I'd like you to take on a cook set for two people who camp with a rucksack and a small gas stove: a pot, a lid that pasta water can be drained through, and a frying pan, all nesting into one bundle. Today our customers carry odd pans. They leave the handles behind at home, and the lid comes off in the pack. Ours needs handles that can't get left behind, and a lid that stays on the packed pot without a strap.

The pot has to take 1.8 L of water with the lid on, and the pan a kilo of food. People will lift either one off the stove with one bare hand, and either has to stand flat on a table with its handle ready to grab. The burners have supports that span 100 to 140 mm. A gas cartridge, 110 mm across and 90 mm high with its cap, has to travel inside the pot. Keep the packed set within 210 mm across and 140 mm high, and under 650 g. It will see flame, steam, tomato sauce and washing-up, and it has to meet the food-contact rules.

We plan on 50,000 sets a year at about 45 euros in the shops, so a set should leave the factory for under 11. We're a metal pressing shop with a small moulding corner. Nobody here welds, and every different piece has to earn its own tool, so don't give me more of them than the job needs.

# The design

**What the handles carry**

The pot filled to the brim holds 2.1 L, or 21 N, and weighs about 3 N itself. I design for 25 N. The pan with a kilo of food comes to about 12 N, and I take 15 N. Both hang from one side, so bending governs. At the pot's wall the moment is 25 N × 83 mm = 2.1 N·m.

**A wide pot between two layers of handles**

The pot stands in the pan. The handles above the lid and below the pan, with the lid's rim and the pan's base, take 24 mm of the 140 mm height, which leaves about 116 mm for the pot. A pot of 140 mm bore would need 117 mm of water depth for 1.8 L, before its lid and base, so it is too tall. At 164 mm bore the water is 86 mm deep. I make the pot 103 mm high, which leaves 98 mm under the middle of the lid and 95 mm under its edge for the 90 mm cartridge.

The pan's bore is 172 mm. That leaves 2.8 mm around the pot, and 1.0 mm beside the rivet heads inside the pan.

**Sheet that meets both the mass and the price**

The three shells take about 0.161 m² of sheet. In 0.5 mm stainless steel that is over 600 g, nearly the whole allowance. Titanium of that gauge would be about 360 g, but its price per kilo doesn't fit an 11 euro set. I choose aluminium 3003: 1.21 mm for the pot, 0.91 mm for the pan and 0.76 mm for the lid, about 450 g together. Tomato sauce attacks bare aluminium, so the shells get 30 µm of hard anodising.

**Handles that stay on the set**

A separate gripper would be left at home. A fixed handle 130 mm long makes the set over 300 mm across. A single folding arm of 4 mm wire would see 25 N × 150 mm / 6.28 mm³ = 597 MPa, and it would swing sideways in the hand.

I use two arms per vessel, on upright pivots 24 mm apart. They fold inward for packing and swing out half a turn, where their grips meet as one handle. Each wire takes half the load. With the hand lifting 60 mm beyond the pivot, that is 12.5 × 150 / 6.28 = 298 MPa, against 650 MPa yield for hard-drawn 304. A 3 mm wire would reach about 707 MPa and bend.

The pot's arms fold over the lid with 1.6 mm to spare. The lid's wall reaches 6.8 mm into the pot. If its edge opposite the pivots tilts up, the ring or its clip meets the grips after about 5 mm at most, so the wall stays in the mouth.

**Locking two grips into one**

One grip carries two tabs and the other two sockets. The far pads meet first; the near pads stay 0.8 mm apart, so moulding tolerance can't hold the far catch open. A pip under the far tab clicks into a sprung tongue.

When the pot is poured on its side, the arms push and pull lengthwise with 25 × 89.7 / 24 = 93 N, which the far tab takes. Its 1.2 mm of lengthwise play lets the pot turn 0.6 / 24, or 1.4 degrees, each way.

Soft sleeves on the wires could not form this catch. The grips are heat-stabilised PA6-GF30, moulded over the flattened wire ends. The same two grips serve pot and pan, so two moulds do the work of four.

**Getting the pan's handle off the table**

The pan's arms can't fold over its rim, because the pot stands there. Curved round the wall, they wouldn't close into a straight handle. They fold under the base, and the packed set stands on the grips.

Swung out, though, the grips would hang 9.4 mm below the base. So the pan's legs also slide: the user pushes the open handle up 11.3 mm, and the wire bends enter sleeves whose fronts are open for their last 10.5 mm. The grips then lie 1.9 mm above base level. Lifting presses the bends further home. The pan's wires are 7 mm longer than the pot's, which starts its grips 21 mm from the wall instead of 14 mm. These grips are the ones beside the flame.

**A hinge without welding**

Each bracket is one 0.91 mm stainless stamping with two sleeves. The wires arrive with grip and head already on, so they can't be threaded through a closed tube. A flap behind each sleeve is folded shut over the leg instead. Leaf springs slit from the flap press on the wire with about 16 N each, so that an arm stays where it is left. The pot has two leaves per sleeve; the pan has one, because every leaf also resists the slide.

Three 3 mm rivets hold each bracket, two above and one below. On the pot, 2.1 N·m over rows 10.5 mm apart puts about 100 N on each of the two upper rivets. I estimate 65 MPa in the wall there, still to be tested.

**The lid**

The lid centres in the mouth with 0.4 mm of play a side and rests rim on rim. Five 3 mm holes near the edge of its raised panel let out steam and drain water. A silicone-covered wire ring lifts it and folds to about rim level, under the arms. The ring's open ends hide beneath a riveted clip, so they need no weld.

**Making 50,000 a year**

- The pot's blank is about 320 mm, nearly twice its diameter, so it is drawn twice. The pan and lid are drawn once.
- Wall holes are pierced after drawing. The rims are then rolled into beads, which hide the cut edges and stiffen the mouths.
- Anodising follows rolling, which would crack it, and comes before riveting, because the joints would trap acid.
- Brackets run in progressive dies. The wires are headed straight, then bent and flattened.
- The pan's weight is cut from 3 mm stainless strip, 65.5 × 32 mm, then pierced, curved and tumbled. It needs a small tool of its own, and earns it by steadying the empty pan on the burner.
- The rivets are bought: ten per set, in four lengths.

**Order of assembly**

1. Mould the grips on the wires and the cover on the ring.
2. Lay a tab arm and a socket arm in each bracket and fold the flaps shut.
3. Rivet one handle to the pan, sleeves downward, and one to the pot, sleeves upward. Rivet the weight to the pan's far wall. Setting swells the shanks and seals the holes.
4. Lay the ring on the lid and rivet the clip over it.
5. Open the pot's arms, fit the lid, fold the arms and stand the pot in the pan.

**Check against the brief**

The model doesn't have the lid's two catches yet, and they hold up release.

- 1.8 L under the lid: met, 2.0 L up to the lid's lowest edge.
- A kilo of food in the pan: met. The pan is 56 mm high and holds 1.26 L to the brim, so a kilo of stew lies 11 mm below it. A pan 10 mm lower would hold 1.03 L, and the stew would spill when lifted.
- Cartridge: met, 95 mm of height at the lowest part of the lid for its 90 mm, and 164 mm of bore for its 110 mm.
- Packed size: met, 188 mm at the longest, from the pan's bracket to its weight, where 210 mm is allowed, and 127 mm high, where 140 mm is.
- Mass: about 633 g now, which leaves 17 g for the lid's catches. It is to be weighed again with them.
- Handles can't be left behind: met, their brackets are riveted to the pot and the pan.
- Lid stays on: missed. The arms trap it, but only hinge friction, about 0.3 N at each tip, keeps them folded, and clothes in a rucksack push harder. The lid needs two catches, on opposite sides of the pot's rim and low enough for the arms to swing over, which may cost a tool. Their shape, how hard they hold and how a bare hand frees them on a hot pot have still to be worked out.
- One-hand lift: the pot's wires have a margin of 2.2 with the hand 60 mm beyond the pivot, and 1.8 at 90 mm; both walls are to be tested. The pan's upper rivets carry 15 × 87 / 10.5 = 124 N in thinner sheet, so I would test it first. Scaled from the pot, a single rivet there would mean 65 × 1.24 × (1.21 / 0.91)² = 143 MPa, about where 3003-H14 yields. The pan's bracket therefore has its pair of rivets on top, like the pot's, which halves it to about 71 MPa.
- Bare hands: grip temperature is to be tested, the pan's above all.
- Stands flat on a table: met. The pan's grip tips keep about 1.2 mm after hinge play. The price is an extra push up after opening and a pull down before folding.
- Burners: the flat bases, 146 and 150 mm, span the supports. On three-legged burners, with the handle between two legs, the open arms alone would tip an empty pan until it held about 190 g on the smallest, or 70 g on the largest. So the pan has a steel weight on its far wall, 111 mm from the legs' edge where food has 25 mm: 190 × 25 / 111 = 43 g only balances it, and the weight has 50 g with its rivets. That puts the centre of the 250 g pan (50 × 111 − 190 × 25) / 250 = 3 mm inside the edge, which is little: set down 4 mm off centre, toward its handle, the empty pan still tips there. It is to be tried on the smallest burner, but the sum already asks for a heavier weight, for which the catches may leave no grams, or for lighter arms. That stays open. Missed for an empty pot without its lid, which can tip on the smallest; it must be filled first, and 70 g of water, about the lid's own weight, is enough. I have still to ask the buyer whether that will do; if not, the pot needs a counterweight or lighter arms too.
- Draining: to be tested. I expect it to be slow, roughly 50 seconds a litre, and a second hand must hold the lid down. Steam can scald that hand, so the two catches must hold the lid with the pot tipped, too.
- Food contact: to be tested on finished parts.
- Flame, steam, tomato sauce and washing-up: not shown yet. Repeated cooking and washing are to be tested. Dishwasher detergent attacks anodising, so the buyer must say whether washing-up includes a dishwasher.
- No welding: met, every joint is riveted, folded or moulded.
- Factory cost: not costed, anodising included. The 3003 sheet and shared grips serve it, but parts, finishing and labour must be added up against the 11 euros before release.
- Tools: undecided. The set has 13 different made pieces, and the costing must show that each earns its tool.

Nothing fastens the pot to the pan; the rucksack has to keep them together. The brief asks for one bundle, so this is open: either a catch is added between the two, or the buyer accepts them loose, which I have still to ask.

design.py (build123d, millimetres) builds the pieces and their assembly, and ends with product, the parts list, where each made piece names the folder of its shop programs.

FILE: design.py
"""Nesting camping cook set: pot, strainer lid and frying pan, with swing-out handles."""

from math import asin, degrees, pi

from build123d import *


# Pot and pan
POT_T, PAN_T = 1.21, 0.91  # sheet gauges; a full pot stresses its wall to 65 MPa beside the rivets
POT_R, POT_H = 82, 103  # inside radius, height
POT_HEEL = 10
PAN_R, PAN_H, PAN_HEEL = 86, 56, 12  # a kilo of stew lies 11 mm below the brim
BEAD, BEAD_CURL = 4.5, 290  # across the rolled rim; degrees that it is rolled, until its edge lies at the wall

# Lid; heights count from the pot's rim
LID_T = 0.76  # sheet gauge
LID_PLAY = 0.4  # a side, in the pot's mouth
LID_R, LID_H, LID_CORNER, LID_CURL = 86.3, 4, 1.7, 260
RECESS, PANEL_RISE = 10, 3.5
PANEL_R, PANEL_FOOT_R, PANEL_BLEND = 66.5, 69.5, 2.5
CROWN, CROWN_KNEE, CROWN_BLEND = 2, 38, 650  # the panel is slightly domed, and flat under the clip
PANEL_Z = LID_H - RECESS + PANEL_RISE + CROWN
VENTS, VENT_D, VENT_R, VENT_STEP = 5, 3, 62.5, 5.6  # step in degrees
LID_TURN = -38

# Solid rivets, 3 mm; setting swells each shank until it fills and seals its hole
RIVET_D, RIVET_HOLE, RIVET_HEAD_D, RIVET_HEAD_H = 3, 3.2, 5.2, 1.8

# Handle wires
WIRE_D, WIRE_BEND = 4, 6
ARM = 116  # from the pivot to the tip
PAN_REACH = 7  # the pan's arms are this much longer
FLAT_L, FLAT_CORNER = 8, 0.1  # the flattened tip keys the grip
FLAT_T, FLAT_W, FLAT_RUN = 0.4 * WIRE_D, 1.96 * WIRE_D, 1.2 * WIRE_D
HEAD_D, HEAD_H, HEAD_R, END_PLAY = 5.8, 1.8, 0.9, 0.2

# Bracket
PLATE_T, PLATE_H, PLATE_BEND = 0.91, 21.5, 1
RIVET_X = 5.1
RIVET_PAIR_Z, RIVET_LONE_Z = 16, 5.5
PLATE_RIVETS = [(-RIVET_X, RIVET_PAIR_Z), (RIVET_X, RIVET_PAIR_Z), (0, RIVET_LONE_Z)]
PAN_PLATE_RIVETS = [(x, PLATE_H - z) for x, z in PLATE_RIVETS]  # the pan's bracket hangs upside down, and its pair belongs on top too
SLEEVE_X, SLEEVE_OUT, SLEEVE_L = 12, 6.5, 32  # axis from the middle and from the wall; length
SLEEVE_PLAY, SLEEVE_LIP = 0.1, 2.5  # on the wire's diameter; flat beside the sleeve
FLAP_W = 2.8  # a flap is folded shut behind the ready-headed wire
LEAF_ROOT, LEAF_SLIT = 5, 1.2  # between its ends the flap is slit into leaf springs
LEAF_L = (SLEEVE_L - LEAF_SLIT) / 2 - LEAF_ROOT
LEAF_FREE = 2  # degrees that a leaf is bent further than it sits; with its root it gives 54 N/mm: 16 N on the wire at 430 MPa, 0.02 N m of friction
POT_LEAVES = [(LEAF_ROOT, 1), (SLEEVE_L - LEAF_ROOT, -1)]  # root, and the way along the sleeve
PAN_LEAVES = POT_LEAVES[:1]  # one leaf, since these legs also slide
PLATE_R, SLEEVE_R = POT_R + POT_T, (WIRE_D + SLEEVE_PLAY) / 2
LEG_X = SLEEVE_X - SLEEVE_R - PLATE_T / 2
PLATE_WRAP = degrees(asin((LEG_X - PLATE_T / 2 - PLATE_BEND) / (PLATE_R + PLATE_T + PLATE_BEND)))
LEG = SLEEVE_L + END_PLAY + WIRE_BEND  # from the wire's head to its arm
PAN_LIFT = SLEEVE_L - PLATE_H + 0.8  # the pan's open handle slides up clear of table and stove, until its bends meet the sleeves' fronts

# Counterweight on the pan's far wall
WEIGHT_W, WEIGHT_H, WEIGHT_T, WEIGHT_CORNER = 64, 32, 3, 4  # 50 g with its rivets: it balances the open handle of the empty pan, with only 3 mm to spare on the smallest burner
WEIGHT_Z, WEIGHT_RIVET_Z = 32, 9  # its middle above the pan's base; its rivets above and below that

# Grips; x runs from the wire toward the pads, y along the wire from the pivot
GRIP_T, SPINE_H, DRAFT = 4, 3.8, 1  # above and below the wire's axis; degrees
GRIP_START, GRIP_END, SPINE_END = 7.5, 133.5, ARM + 3
PAD_W, WAIST_W, BULGE_W = SLEEVE_X, 4.2, 5.8
NEAR_PAD_W = PAD_W - 0.4  # relieved, so that the far pads meet first
NEAR_PAD_END, FAR_PAD_START, BULGE_END = 41, 109, 126.5
WAIST = [(NEAR_PAD_W, NEAR_PAD_END), (8, NEAR_PAD_END), (WAIST_W, 51), (WAIST_W, 104.5), (PAD_W, FAR_PAD_START)]
BACK = [(-BULGE_W, BULGE_END), (-BULGE_W, 112), (-WAIST_W, 100), (-WAIST_W, GRIP_START)]
WAIST_BLENDS, BACK_BLEND, TIP_KNEE = [3, 20, 14], 40, (3, 132)
BACK_R, WAIST_R, SPINE_R, EDGE_R = 2.5, 1.2, 2, 0.6
GROOVE, GROOVE_DEPTH = [(PAD_W + 1, 24), (PAD_W + 1, 28), (2.5, 17)], 1
SUPPORTS, SUPPORT_STEP = (44, 70, 96), 5  # holes left by the pairs of pins that hold the wire in the mould
UNDER_PIN_D, SIDE_PIN_D = 3.6, 2.6  # the hollow ends of a pair reach more than half round the wire
TAB_W, TAB_T, TAB_L, TAB_CORNER = 4.5, 1.8, 10, 1.2
TAB_LEAD = (0.6, 0.8)  # chamfers above and below the tip lead a tab into its socket
NEAR_TAB_Y, FAR_TAB_Y = 31.5, 124
TABS = [(NEAR_PAD_W, NEAR_TAB_Y), (PAD_W, FAR_TAB_Y)]
SOCKET_LENGTHS = (13.6, 11.2)  # the near tab comes in on a tighter arc
SOCKET_DEPTH, SOCKET_WALL, SOCKET_FLOOR, SOCKET_CORNER, TAB_PLAY = 5, 2, 3, 0.3, 0.3
SOCKET_H = TAB_T + TAB_PLAY
FLARE_L, FLARE = 1.5, 39  # the mouths open all round at so many degrees, and catch a tab that is 2 mm off
PIP_H, PIP_L = 0.8, 1.6  # detent under the far tab
PIP = [(1.9, 0), (2.7, PIP_H), (2.8, PIP_H), (3.7, 0)]  # from the pad's face: it holds at 45 degrees and leads in at 42
TONGUE_L, TONGUE_W, TONGUE_T, TONGUE_SLIT = 12, 5, 1, 1  # spring in the far socket's floor
TONGUE_LIP, WINDOW = 1.8, (2.5, 2.6)  # the detent clicks into a window behind the tongue's thick lip
TONGUE_ROOM = TONGUE_W + 2 * TONGUE_SLIT + 2 * SOCKET_CORNER
PEG_Y, PEG_D, PEG_L = 123, 3.6, 5
PIN_D, PIN_L, PIN_NOSE, PIN_HOLE, SKIRT = 2.6, 2.2, 1, 2.9, 2.6  # the peg's tip, and the wall that takes it
PEG_SEAT = Location((-BULGE_W, PEG_Y, 0), (0, 90, 0))
TOE_IN = 2  # degrees that the pot's stowed arms lean together
PAN_TOE_IN = TOE_IN * PEG_Y / (PEG_Y + PAN_REACH)
FREE_SWING = {"pot": 242, "pan": 237}  # degrees until a lone arm meets its stowed partner; a pair locks at half a turn

# Pull ring and its clip
RING_WIRE, COVER_D = 2, 4.6
RING_W, RING_H, RING_R, RING_CORNER = 27, 17, 9, 2.5
RING_GAP = 1  # between the wire's ends, under the clip
CLIP_T, CLIP_W, CLIP_L, CLIP_BEND = 0.61, 21, 26, 0.61
SQUEEZE, RING_TILT = 0.3, 1  # the clip presses the cover's ends on the lid, so that the ring stays where it is set
AXLE_Z, SADDLE_R = COVER_D / 2 - SQUEEZE, 1.15
SADDLE_Z = AXLE_Z + RING_WIRE / 2 - SADDLE_R
CLIP_RIVET_Y = 7.5  # one each side of the saddle

# The packed set stands on the pan's grips
SWING_GAP = 1.6  # room for the grips to swing under the pan and over the lid
PAN_Z = SPINE_H + GRIP_T + SWING_GAP
POT_Z = PAN_Z + PAN_T
RIM_Z = POT_Z + POT_H
ARM_Z = RIM_Z + LID_H + SWING_GAP + SPINE_H
PAN_BRACKET = Location((0, -PAN_R - PAN_T, SPINE_H + LEG), (0, 180, 0))
WEIGHT_PLACE = Location((0, 0, PAN_Z + WEIGHT_Z))
POT_BRACKET = Location((0, -POT_R - POT_T, ARM_Z - LEG))
PAN_ARMS = [Location((side * SLEEVE_X, -PAN_R - PAN_T - SLEEVE_OUT, SPINE_H), (0, 0, side * PAN_TOE_IN)) for side in (-1, 1)]
PAN_GRIPS = [arm * Pos(0, PAN_REACH) for arm in PAN_ARMS]
POT_ARMS = [Location((side * SLEEVE_X, -POT_R - POT_T - SLEEVE_OUT, ARM_Z), (0, 0, side * TOE_IN)) for side in (-1, 1)]
LID_PLACE = Location((0, 0, RIM_Z), (0, 0, LID_TURN))
PANEL_PLACE = LID_PLACE * Pos(0, 0, PANEL_Z)
RING_PLACE = PANEL_PLACE * Pos(0, 0, AXLE_Z) * Rot(RING_TILT, 0, 0)


def plate_rivets(rivets=PLATE_RIVETS):
    """The rivets' places on the bracket's back, z pointing into the vessel."""
    return [Pos(0, PLATE_R, z) * Rot(0, 0, degrees(asin(x / PLATE_R))) * Pos(0, -PLATE_R, 0) * Rot(-90, 0, 0) for x, z in rivets]


def vessel_holes(bracket, z, rivets=PLATE_RIVETS):
    """The rivet holes of the vessel that stands at height z."""
    return [(Pos(0, 0, -z) * bracket * place, RIVET_HOLE) for place in plate_rivets(rivets)]


def weight_rivets():
    """The rivets' places on the counterweight's back, z pointing into the pan."""
    return [Location((0, PAN_R + PAN_T, z), (90, 0, 0)) for z in (-WEIGHT_RIVET_Z, WEIGHT_RIVET_Z)]


def vents():
    return PolarLocations(VENT_R, VENTS, 90 - VENT_STEP * (VENTS - 1) / 2, VENT_STEP * VENTS).locations


def clip_rivets():
    return [Pos(0, y) for y in (-CLIP_RIVET_Y, CLIP_RIVET_Y)]


def vessel_line(radius, height, heel, t):
    """The middle of a vessel's sheet: base, heel, wall and rolled rim."""
    r = radius + t / 2
    with BuildLine() as line:
        wall = FilletPolyline((0, t / 2), (r, t / 2), (r, height - BEAD / 2), radius=heel - t / 2)
        JernArc(wall @ 1, (0, 1), (BEAD - t) / 2, -BEAD_CURL)
    return line.wire()


def pot_line():
    return vessel_line(POT_R, POT_H, POT_HEEL, POT_T)


def pan_line():
    return vessel_line(PAN_R, PAN_H, PAN_HEEL, PAN_T)


def lid_line():
    """The middle of the lid's sheet: panel, gutter, wall and rolled rim, which sits on the pot's."""
    centre, floor, top = (z - LID_T / 2 for z in (PANEL_Z, LID_H - RECESS, LID_H))
    wall, corner = POT_R - LID_PLAY - LID_T / 2, LID_CORNER + LID_T / 2
    panel = [(0, centre), (CROWN_KNEE, centre), (PANEL_R, centre - CROWN), (PANEL_FOOT_R, floor)]
    rim = [(wall, floor), (wall, top), (LID_R - LID_H / 2, top)]
    with BuildLine() as line:
        FilletPolyline(panel + rim, radius=[CROWN_BLEND, PANEL_BLEND, PANEL_BLEND, corner, corner])
        JernArc(rim[-1], (1, 0), (LID_H - LID_T) / 2, -LID_CURL)
    return line.wire()


def lid_holes():
    panel = Pos(0, 0, PANEL_Z - CROWN / 2)
    return [(panel * place, VENT_D) for place in vents()] + [(panel * place, RIVET_HOLE) for place in clip_rivets()]


def shell(line, t, holes):
    """Sheet of thickness t along that line, turned about the axis. holes: (place, diameter)."""
    with BuildPart() as shell:
        with BuildSketch(Plane.XZ):
            trace(line, line_width=t)
        revolve(axis=Axis.Z)
        for place, d in holes:
            with Locations(place):
                Cylinder(d / 2, 2 * d, mode=Mode.SUBTRACT)
    return shell.part


def make_pot():
    return shell(pot_line(), POT_T, vessel_holes(POT_BRACKET, POT_Z))


def make_pan():
    weight_holes = [(Pos(0, 0, WEIGHT_Z) * place, RIVET_HOLE) for place in weight_rivets()]
    return shell(pan_line(), PAN_T, vessel_holes(PAN_BRACKET, PAN_Z, PAN_PLATE_RIVETS) + weight_holes)


def make_lid():
    return shell(lid_line(), LID_T, lid_holes())


def slot_end(leaves):
    """Where the flap is whole again, beyond its leaves."""
    return LEAF_ROOT + len(leaves) * LEAF_L + LEAF_SLIT


def bracket(front, leaves, shut=True, rivets=PLATE_RIVETS):
    """front: the length over which the sleeves are closed in front. shut: with the flaps folded behind the wires."""
    fold_r = PLATE_BEND + PLATE_T / 2
    with BuildLine():
        plate = JernArc((0, -PLATE_T / 2), (1, 0), PLATE_R + PLATE_T / 2, PLATE_WRAP)
        bend = JernArc(plate @ 1, plate % 1, fold_r, -90 - PLATE_WRAP)
        leg = Line(bend @ 1, (LEG_X, SLEEVE_LIP - SLEEVE_OUT))
        lip = PolarLine(leg @ 1, SLEEVE_LIP, -90)
        bow = JernArc(lip @ 1, lip % 1, SLEEVE_R + PLATE_T / 2, 180)
        side = PolarLine(bow @ 1, SLEEVE_R - PLATE_BEND, 90)
        fold = JernArc(side @ 1, side % 1, fold_r, 90) if shut else PolarLine(side @ 1, fold_r * pi / 2, 90)
        flap = Line(fold @ 1, fold @ 1 + FLAP_W * (fold % 1))
    strips = [([plate, bend, leg], 0, PLATE_H), ([lip, side], 0, SLEEVE_L), ([bow], 0, front),
              ([fold, flap], 0, LEAF_ROOT), ([fold, flap], slot_end(leaves), SLEEVE_L)]
    lean = (flap % 1).rotate(Axis.Z, 90) * SLEEVE_PLAY / 2  # of a leaf's tip, onto the wire
    with BuildPart() as bracket:
        for lines, start, end in strips:
            with BuildSketch(Plane.XY.offset(start)):
                trace(lines, line_width=PLATE_T)
            extrude(amount=end - start)
        for root, way in leaves:
            with BuildSketch(Plane.XY.offset(root)):
                trace(flap, line_width=PLATE_T)
            extrude(amount=LEAF_L, dir=lean + (0, 0, way * LEAF_L))
        mirror(about=Plane.YZ)
        with Locations(plate_rivets(rivets)):
            Cylinder(RIVET_HOLE / 2, 4 * PLATE_T, mode=Mode.SUBTRACT)
    return bracket.part


def make_bracket():
    return bracket(SLEEVE_L, POT_LEAVES)


def make_pan_bracket():
    return bracket(PLATE_H, PAN_LEAVES, rivets=PAN_PLATE_RIVETS)  # beyond the plate the sleeves are open in front, for the bends to rise in


def make_counterweight():
    """A plate curved round the pan's wall, with its middle at z = 0."""
    r = PAN_R + PAN_T
    with BuildPart() as weight:
        Cylinder(r + WEIGHT_T, 2 * WEIGHT_H)
        Cylinder(r, 2 * WEIGHT_H, mode=Mode.SUBTRACT)
        with BuildSketch(Plane.XZ):
            RectangleRounded(WEIGHT_W, WEIGHT_H, WEIGHT_CORNER)
            with Locations((0, -WEIGHT_RIVET_Z), (0, WEIGHT_RIVET_Z)):
                Circle(RIVET_HOLE / 2, mode=Mode.SUBTRACT)
        extrude(amount=-2 * r, mode=Mode.INTERSECT)
    return weight.part


def handle_wire(arm):
    flat_start = arm - FLAT_L
    with BuildPart() as wire:
        with BuildLine(Plane.YZ):
            FilletPolyline((0, -LEG), (0, 0), (flat_start - FLAT_RUN, 0), radius=WIRE_BEND)
        with BuildSketch(Plane.XY.offset(-LEG)):
            Circle(WIRE_D / 2)
        sweep()
        with BuildSketch(Plane.XZ.offset(FLAT_RUN - flat_start)):
            RectangleRounded(WIRE_D + FLAT_CORNER, WIRE_D + FLAT_CORNER, WIRE_D / 2)
        with BuildSketch(Plane.XZ.offset(-flat_start)) as flat:
            RectangleRounded(FLAT_W, FLAT_T, FLAT_CORNER)
        loft()
        extrude(flat.sketch, amount=-FLAT_L)
        with BuildSketch(Plane.XY.offset(-LEG)):
            Circle(HEAD_D / 2)
        extrude(amount=-HEAD_H)
        fillet(wire.edges().sort_by(Axis.Z)[0], HEAD_R)
    return wire.part


def make_pot_wire():
    return handle_wire(ARM)


def make_pan_wire():
    return handle_wire(ARM + PAN_REACH)


def grip_spine():
    """The rib under a grip that holds the wire."""
    with BuildPart() as spine:
        with BuildSketch():
            with BuildLine():
                FilletPolyline(BACK, radius=BACK_BLEND)
                Line((0, GRIP_START), BACK[-1])
                Line((0, BULGE_END), BACK[0])
                mirror(about=Plane.YZ)
            make_face()
        extrude(amount=SPINE_H, dir=(0, 0, -1))
        draft(spine.faces().filter_by(Plane.XY, reverse=True), Plane.XY, -DRAFT)
        fillet(spine.faces().sort_by(Axis.Z)[0].edges().filter_by(Axis.X, reverse=True), SPINE_R)
        with Locations((SKIRT - BULGE_W, SPINE_END)):  # cored out beyond the wire
            Box(PAD_W, PAD_W, 2 * SPINE_H, align=(Align.MIN, Align.MIN, Align.MAX), mode=Mode.SUBTRACT)
    return spine.part


def side_pins(out=BULGE_W):
    """The mould's pins that hold the wire from the grip's back."""
    with BuildPart() as pins:
        with BuildSketch(Plane.YZ):
            with Locations([(y + SUPPORT_STEP, 0) for y in SUPPORTS]):
                Circle(SIDE_PIN_D / 2)
        extrude(amount=-out)
    return pins.part


def grip_body():
    """What both grips share, with the pads toward +x."""
    with BuildPart() as grip:
        with BuildSketch():  # two pads and the waist
            with BuildLine():
                FilletPolyline(BACK, radius=BACK_BLEND)
                Polyline(BACK[-1], (NEAR_PAD_W, GRIP_START), WAIST[0])
                FilletPolyline(WAIST, radius=WAIST_BLENDS)
                Polyline(WAIST[-1], (PAD_W, GRIP_END), TIP_KNEE, BACK[0])
            make_face()
        extrude(amount=GRIP_T)
        draft(grip.faces().filter_by(Plane.XY, reverse=True), Plane.XY, DRAFT)
        top = grip.faces().sort_by(Axis.Z)[-1].edges()
        fillet([e for e in top if e.center().X < 1 - WAIST_W], BACK_R)
        top = grip.faces().sort_by(Axis.Z)[-1].edges()
        fillet([e for e in top if e.center().X > 0 and NEAR_PAD_END - 1 < e.center().Y < FAR_PAD_START + 1], WAIST_R)
        top = grip.faces().sort_by(Axis.Z)[-1].edges()
        fillet([e for e in top if not GRIP_START + 1 < e.center().Y < BULGE_END or e.center().X > NEAR_PAD_W - 1], EDGE_R)
        with BuildSketch(Plane.XY.offset(GRIP_T)):  # thumb groove
            Polygon(*GROOVE, align=None)
        extrude(amount=-GROOVE_DEPTH, mode=Mode.SUBTRACT)
        add(grip_spine())
        with Locations([(0, y) for y in SUPPORTS]):
            Cylinder(UNDER_PIN_D / 2, SPINE_H, align=(Align.CENTER, Align.CENTER, Align.MAX), mode=Mode.SUBTRACT)
        add(side_pins(), mode=Mode.SUBTRACT)
    return grip.part


def tab():
    """One tab, centred on the pad's face and pointing to -x."""
    rise, run = TAB_LEAD
    half = [(TAB_W, TAB_T / 2), (run - TAB_W, TAB_T / 2), (-TAB_W, TAB_T / 2 - rise)]
    with BuildPart() as tab:
        with BuildSketch():
            RectangleRounded(2 * TAB_W, TAB_L, TAB_CORNER)
        extrude(amount=TAB_T / 2, both=True)
        with BuildSketch(Plane.XZ):
            Polygon(half + [(x, -z) for x, z in reversed(half)], align=None)
        extrude(amount=TAB_L, both=True, mode=Mode.INTERSECT)
    return tab.part


def peg():
    """The spacer between the stowed grips, with its pin along z."""
    with BuildPart() as peg:
        Cylinder(PEG_D / 2, PEG_L, align=(Align.CENTER, Align.CENTER, Align.MAX))
        Cylinder(PIN_D / 2, PIN_L, align=(Align.CENTER, Align.CENTER, Align.MIN))
        fillet(peg.edges().sort_by(Axis.Z)[-1], PIN_NOSE)
    return peg.part


def make_tab_grip():
    with BuildPart() as grip:
        add(grip_body().mirror(Plane.YZ))
        with Locations([(-x, y) for x, y in TABS]):
            add(tab())
        with BuildSketch(Plane.XZ.offset(-FAR_TAB_Y)):  # detent
            Polygon([(-PAD_W - x, -TAB_T / 2 - z) for x, z in PIP], align=None)
        extrude(amount=PIP_L / 2, both=True)
        with Locations(POT_ARMS[0].inverse() * POT_ARMS[1] * PEG_SEAT):  # in line with its hole when stowed
            add(peg())
        add(make_pot_wire(), mode=Mode.SUBTRACT)
    return grip.part


def sockets(out=1):
    """The flared pockets for the tabs and the room over the tongue, reaching out past the pads' face."""
    with BuildPart() as pockets:
        for (x, y), length in zip(TABS, SOCKET_LENGTHS):
            with BuildSketch(Plane.YZ.offset(x - FLARE_L)) as throat:
                with Locations((y, 0)):
                    RectangleRounded(length, SOCKET_H, SOCKET_CORNER)
            extrude(amount=FLARE_L - SOCKET_DEPTH, taper=DRAFT / 2)
            mouth = extrude(throat.sketch, amount=FLARE_L, taper=-FLARE)
            extrude(mouth.faces().sort_by(Axis.X)[-1], amount=out)
        with BuildSketch(Plane.YZ.offset(PAD_W - FLARE_L)):
            with Locations((FAR_TAB_Y, 0)):
                RectangleRounded(TONGUE_ROOM, SOCKET_H, SOCKET_CORNER)
        extrude(amount=FLARE_L - TONGUE_L, taper=DRAFT / 2)
    return pockets.part


def pin_hole(out=1):
    """The hole for the peg's tip, reaching out past the grip's back."""
    with BuildPart() as hole:
        with BuildSketch(Plane(PEG_SEAT).offset(SKIRT)):
            Circle(PIN_HOLE / 2)
        extrude(amount=-SKIRT - out)
    return hole.part

def make_socket_grip():
    to_face = (Align.MAX, Align.CENTER)
    with BuildPart() as grip:
        add(grip_body())
        with BuildSketch():  # floors of the sockets, and the tongue
            for place, length in zip(TABS, SOCKET_LENGTHS):
                with Locations(place):
                    Rectangle(SOCKET_DEPTH + SOCKET_WALL, length + 2 * SOCKET_WALL, align=to_face)
            with Locations((PAD_W, FAR_TAB_Y)):
                Rectangle(TONGUE_L + SOCKET_WALL, TONGUE_ROOM + 2 * SOCKET_WALL, align=to_face)
                with GridLocations(0, TONGUE_W + TONGUE_SLIT, 1, 2):
                    SlotOverall(2 * TONGUE_L, TONGUE_SLIT, mode=Mode.SUBTRACT)
                with Locations((-TONGUE_LIP, 0)):
                    RectangleRounded(*WINDOW, SOCKET_CORNER, align=to_face, mode=Mode.SUBTRACT)
        extrude(amount=-SOCKET_FLOOR)
        with BuildSketch(Plane.XY.offset(-SOCKET_H / 2 - TONGUE_T)):  # the tongue is thin behind its lip
            with Locations((PAD_W - TONGUE_LIP, FAR_TAB_Y)):
                Rectangle(TONGUE_L - TONGUE_LIP - TONGUE_SLIT / 2, TONGUE_W + TONGUE_SLIT, align=to_face)
        extrude(amount=-SOCKET_FLOOR, mode=Mode.SUBTRACT)
        add([sockets(), pin_hole(), make_pot_wire()], mode=Mode.SUBTRACT)
    return grip.part


def ring_line(gap):
    """The ring's centre line, open by gap in the middle of its axle."""
    x, waist = RING_W / 2, RING_H - RING_R - 1
    with BuildLine() as line:
        right = FilletPolyline((gap / 2, 0), (x, 0), (x, waist), radius=RING_CORNER)
        bow = FilletPolyline(right @ 1, (x, RING_H), (-x, RING_H), (-x, waist), radius=RING_R)
        FilletPolyline(bow @ 1, (-x, 0), (-gap / 2, 0), radius=RING_CORNER)
    return line.wire()


def make_pull_ring():
    with BuildPart() as ring:
        with BuildSketch(Plane.YZ.offset(RING_GAP / 2)):
            Circle(RING_WIRE / 2)
        sweep(path=ring_line(RING_GAP))
    return ring.part


def make_ring_cover():
    gap = CLIP_W + 2 * END_PLAY
    with BuildPart() as cover:
        with BuildSketch(Plane.YZ.offset(gap / 2)):
            Circle(COVER_D / 2)
            Circle(RING_WIRE / 2, mode=Mode.SUBTRACT)
        sweep(path=ring_line(gap))
    return cover.part


def make_ring_clip():
    saddle_r = SADDLE_R + CLIP_T / 2
    with BuildPart() as clip:
        with BuildSketch(Plane.YZ):
            with BuildLine():
                foot = FilletPolyline((CLIP_L / 2, CLIP_T / 2), (saddle_r, CLIP_T / 2), (saddle_r, SADDLE_Z), radius=CLIP_BEND + CLIP_T / 2)
                JernArc(foot @ 1, (0, 1), saddle_r, 90)
                mirror(about=Plane.YZ)
            trace(line_width=CLIP_T)
        extrude(amount=CLIP_W / 2, both=True)
        with BuildSketch():
            SlotOverall(CLIP_L, CLIP_W, rotation=90)
            with Locations(clip_rivets()):
                Circle(RIVET_HOLE / 2, mode=Mode.SUBTRACT)
        extrude(amount=COVER_D, mode=Mode.INTERSECT)
    return clip.part

def make_rivet(grip):
    """Solid rivet as set, from z = 0 to -grip, with a swollen shank and a head at each end."""
    with BuildPart() as rivet:
        with BuildSketch(Plane.XZ):
            with BuildLine():
                shank = Polyline((RIVET_HEAD_D / 2, 0), (RIVET_HOLE / 2, 0), (RIVET_HOLE / 2, -grip), (RIVET_HEAD_D / 2, -grip))
                axis = Line((0, RIVET_HEAD_H), (0, -grip - RIVET_HEAD_H))
                TangentArc(axis @ 0, shank @ 0, tangent=(1, 0))
                TangentArc(axis @ 1, shank @ 1, tangent=(1, 0))
            make_face()
        revolve(axis=Axis.Z)
    return rivet.part


if __name__ == "__main__":
    pan_wire, pot_wire = make_pan_wire(), make_pot_wire()
    tab_grip, socket_grip = make_tab_grip(), make_socket_grip()
    pan_rivet, pot_rivet, clip_rivet = make_rivet(PAN_T + PLATE_T), make_rivet(POT_T + PLATE_T), make_rivet(LID_T + CLIP_T)
    weight_rivet = make_rivet(PAN_T + WEIGHT_T)
    assembly = Compound(children=[
        Pos(0, 0, PAN_Z) * make_pan(),  # Pan-1
        Pos(0, 0, POT_Z) * make_pot(),  # Pot-1
        LID_PLACE * make_lid(),  # Lid-1
        PAN_BRACKET * make_pan_bracket(),  # Pan bracket-1
        POT_BRACKET * make_bracket(),  # Bracket-1
        *[PAN_BRACKET * hole * Pos(0, 0, PAN_T) * pan_rivet for hole in plate_rivets(PAN_PLATE_RIVETS)],  # Pan rivet
        *[POT_BRACKET * hole * Pos(0, 0, POT_T) * pot_rivet for hole in plate_rivets()],  # Bracket rivet
        *[place * Rot(0, 180, 0) * pan_wire for place in PAN_ARMS],  # Pan wire
        *[place * pot_wire for place in POT_ARMS],  # Pot wire
        PAN_GRIPS[0] * tab_grip,  # Tab grip-1
        PAN_GRIPS[1] * socket_grip,  # Socket grip-1
        POT_ARMS[0] * tab_grip,  # Tab grip-2
        POT_ARMS[1] * socket_grip,  # Socket grip-2
        RING_PLACE * make_pull_ring(),  # Pull ring-1
        RING_PLACE * make_ring_cover(),  # Ring cover-1
        PANEL_PLACE * make_ring_clip(),  # Ring clip-1
        *[PANEL_PLACE * hole * Pos(0, 0, CLIP_T) * clip_rivet for hole in clip_rivets()],  # Clip rivet
        WEIGHT_PLACE * make_counterweight(),  # Counterweight-1
        *[WEIGHT_PLACE * hole * Pos(0, 0, PAN_T) * weight_rivet for hole in weight_rivets()],  # Weight rivet
    ])

    def arm_joint(name, on, place, sense, friction):
        return {"name": name, "type": "hinge", "on": on, "moves": name, "at": place.position, "axis": [0, 0, sense], "range": [0, FREE_SWING[on]], "holds_by": friction}

    def pan_joint(name, place, sense, wire):
        swing = arm_joint(name, "pan", place, sense, ["Pan bracket-1", wire])
        ranges = {"turn": swing["range"], "slide": sorted([0, sense * PAN_LIFT])}
        return {**swing, "type": "turn-slide", "range": ranges, "after": {name + ".turn": 180 + PAN_TOE_IN}, "lifted": True}

    def tongue(name, grip, place):
        root, half = PAD_W - TONGUE_L + TONGUE_SLIT / 2, (TONGUE_W + TONGUE_SLIT) / 2
        box = [[root, FAR_TAB_Y - half, -SOCKET_FLOOR - 0.5], [PAD_W + 1, FAR_TAB_Y + half, -SOCKET_H / 4]]
        hinge = Plane(place * Pos(root, FAR_TAB_Y, -(SOCKET_H + TONGUE_T) / 2))
        return {"name": name, "of": grip, "box": box, "at": hinge.origin, "axis": hinge.y_dir, "range": [0, 4.5]}

    def handle(name, bracket, *arms):
        """The two arms are laid side by side, and the bracket's flaps are folded shut behind their legs."""
        steps = []
        for wire, grip in arms:
            moulded = {"put": [grip], "from": [0, 1, 0], "travel": GRIP_END}  # not pushed on: it is moulded round the wire
            steps += [{"group": wire + " arm", "steps": [{"put": [wire]}, moulded]}, {"put": [f"@{wire} arm"], "from": [1, 0, 0], "travel": 20}]
        steps.append({"put": [bracket], "from": [0, -1, 0], "travel": 20})
        return [{"group": name, "steps": steps}, {"put": ["@" + name], "from": [0, -1, 0], "travel": 160}]

    pot_open = {"pot tab arm": 180 + TOE_IN, "pot socket arm": 180 + TOE_IN}
    pan_open = {"pan tab arm.turn": 180 + PAN_TOE_IN, "pan socket arm.turn": 180 + PAN_TOE_IN}
    pan_rivets, pot_rivets = ([f"{name} rivet-{n}" for n in (1, 2, 3)] for name in ("Pan", "Bracket"))
    pot_arms = ["Pot wire-1", "Tab grip-2", "Pot wire-2", "Socket grip-2"]
    aluminium = {"material": "aluminium 3003-H14", "finish": "#66676b hard anodised aluminium"}  # anodised 30 um after the rims are rolled; H14 is the temper of the drawn walls, from discs of soft 3003-O
    steel = {"material": "stainless steel 304", "finish": "stainless steel"}  # handle wire is drawn, and bracket strip rolled, to a yield of 650 MPa
    nylon = {"material": "PA6-GF30", "finish": "#96597a plastic"}  # a heat-stabilised grade
    product = {
        "name": "Nesting camping cook set",
        "yearly": 50000,
        "pieces": {
            "Pan": {"folder": "pan", **aluminium},
            "Pot": {"folder": "pot", **aluminium},
            "Lid": {"folder": "lid", **aluminium},
            "Bracket": {"folder": "bracket", **steel, "set": True},
            "Pan bracket": {"folder": "pan_bracket", **steel, "set": True},
            "Pan wire": {"folder": "pan_wire", **steel},
            "Pot wire": {"folder": "pot_wire", **steel},
            "Tab grip": {"folder": "tab_grip", **nylon},
            "Socket grip": {"folder": "socket_grip", **nylon},
            "Pull ring": {"folder": "pull_ring", **steel},
            "Ring cover": {"folder": "ring_cover", "material": "silicone", "finish": nylon["finish"]},
            "Ring clip": {"folder": "ring_clip", **steel},
            "Bracket rivet": {"bought": f"RIVET {RIVET_D}x{POT_T + PLATE_T:.2f}", **steel},
            "Pan rivet": {"bought": f"RIVET {RIVET_D}x{PAN_T + PLATE_T:.2f}", **steel},
            "Clip rivet": {"bought": f"RIVET {RIVET_D}x{LID_T + CLIP_T:.2f}", **steel},
            "Counterweight": {"folder": "counterweight", **steel},
            "Weight rivet": {"bought": f"RIVET {RIVET_D}x{PAN_T + WEIGHT_T:.2f}", **steel},
        },
        "bodies": {
            "pan": ["Pan-1", "Pan bracket-1", *pan_rivets, "Counterweight-1", "Weight rivet-1", "Weight rivet-2"],
            "pot": ["Pot-1", "Bracket-1", *pot_rivets],
            "lid": ["Lid-1", "Ring clip-1", "Clip rivet-1", "Clip rivet-2"],
            "ring": ["Pull ring-1", "Ring cover-1"],
            "pan tab arm": ["Pan wire-1", "Tab grip-1"],
            "pan socket arm": ["Pan wire-2", "Socket grip-1"],
            "pot tab arm": ["Pot wire-1", "Tab grip-2"],
            "pot socket arm": ["Pot wire-2", "Socket grip-2"],
        },
        "joins": [
            ["Tab grip-1", "Pan wire-1", "overmould"],
            ["Socket grip-1", "Pan wire-2", "overmould"],
            ["Tab grip-2", "Pot wire-1", "overmould"],
            ["Socket grip-2", "Pot wire-2", "overmould"],
            ["Ring cover-1", "Pull ring-1", "overmould"],
        ],
        "joints": [
            pan_joint("pan tab arm", PAN_ARMS[0], 1, "Pan wire-1"),
            pan_joint("pan socket arm", PAN_ARMS[1], -1, "Pan wire-2"),
            {"name": "pot", "type": "slide", "on": "pan", "moves": "pot", "at": [0, 0, POT_Z], "axis": [0, 0, 1], "range": [0, 70], "loose": True},
            arm_joint("pot tab arm", "pot", POT_ARMS[0], 1, ["Bracket-1", "Pot wire-1"]),
            arm_joint("pot socket arm", "pot", POT_ARMS[1], -1, ["Bracket-1", "Pot wire-2"]),
            {"name": "lid", "type": "slide", "on": "pot", "moves": "lid", "at": [0, 0, RIM_Z], "axis": [0, 0, 1], "range": [0, 50], "loose": True, "after": pot_open},
            {"name": "ring", "type": "hinge", "on": "lid", "moves": "ring", "at": RING_PLACE.position, "axis": Plane(RING_PLACE).x_dir, "range": [0, 180 - 2 * RING_TILT], "holds_by": ["Ring cover-1", "Lid-1"], "after": pot_open},
        ],
        "limbs": [tongue("pan detent", "Socket grip-1", PAN_GRIPS[1]), tongue("pot detent", "Socket grip-2", POT_ARMS[1])],
        "followers": [
            {"joint": "pan detent", "between": ["Socket grip-1", "Tab grip-1"], "toward": -1},
            {"joint": "pot detent", "between": ["Socket grip-2", "Tab grip-2"], "toward": -1},
        ],
        "order": [
            {"put": ["Pan-1"]},
            *handle("pan handle", "Pan bracket-1", ("Pan wire-1", "Tab grip-1"), ("Pan wire-2", "Socket grip-1")),
            {"put": pan_rivets, "from": [0, 1, 0], "travel": 15},
            {"put": ["Counterweight-1"], "from": [0, 1, 0], "travel": 20},
            {"put": ["Weight rivet-1", "Weight rivet-2"], "from": [0, -1, 0], "travel": 15},
            {"group": "pot", "steps": [
                {"put": ["Pot-1"]},
                *handle("pot handle", "Bracket-1", pot_arms[:2], pot_arms[2:]),
                {"put": pot_rivets, "from": [0, 1, 0], "travel": 15},
                {"group": "lid", "steps": [
                    {"put": ["Lid-1"]},
                    {"group": "ring", "steps": [{"put": ["Pull ring-1"]}, {"put": ["Ring cover-1"], "from": [0, 0, 1], "travel": 10}]},  # the cover is moulded round the ring
                    {"put": ["@ring"], "from": [0, 0, 1], "travel": 20},
                    {"put": ["Ring clip-1"], "from": [0, 0, 1], "travel": 20},
                    {"put": ["Clip rivet-1", "Clip rivet-2"], "from": [0, 0, -1], "travel": 15},
                ]},
                {"put": ["@lid"], "from": [0, 0, 1], "travel": 30, "aside": dict.fromkeys([*pot_arms, "pot detent"], [0, -GRIP_END, 0])},  # the arms are swung open for this
            ]},
            {"put": ["@pot"], "from": [0, 0, 1], "travel": 70},
        ],
        "show": [
            {"move": pot_open, "seconds": 1.6},
            {"move": {"ring": 90}, "seconds": 0.6},
            {"move": {"lid": 45}, "seconds": 0.9},
            {"move": {"pot": 65}, "seconds": 1},
            {"move": pan_open, "seconds": 1.6},
            {"move": {"pan tab arm.slide": PAN_LIFT, "pan socket arm.slide": -PAN_LIFT}, "seconds": 0.5},
        ],
        "spec": {
            "size": [182, None, 127],
            "grams": 633,
            "loads": [  # a full pot weighs 25 N and a loaded pan 15 N, half on each grip; the hand's lift acts through the vessel's middle
                {"on": grip, "newtons": weight / 2, "way": [0, 0, 1], "at": (arm * Pos(0, -arm.position.Y)).position}
                for grip, arm, weight in zip(("Tab grip-1", "Socket grip-1", "Tab grip-2", "Socket grip-2"), PAN_ARMS + POT_ARMS, (15, 15, 25, 25))
            ],
        },
    }
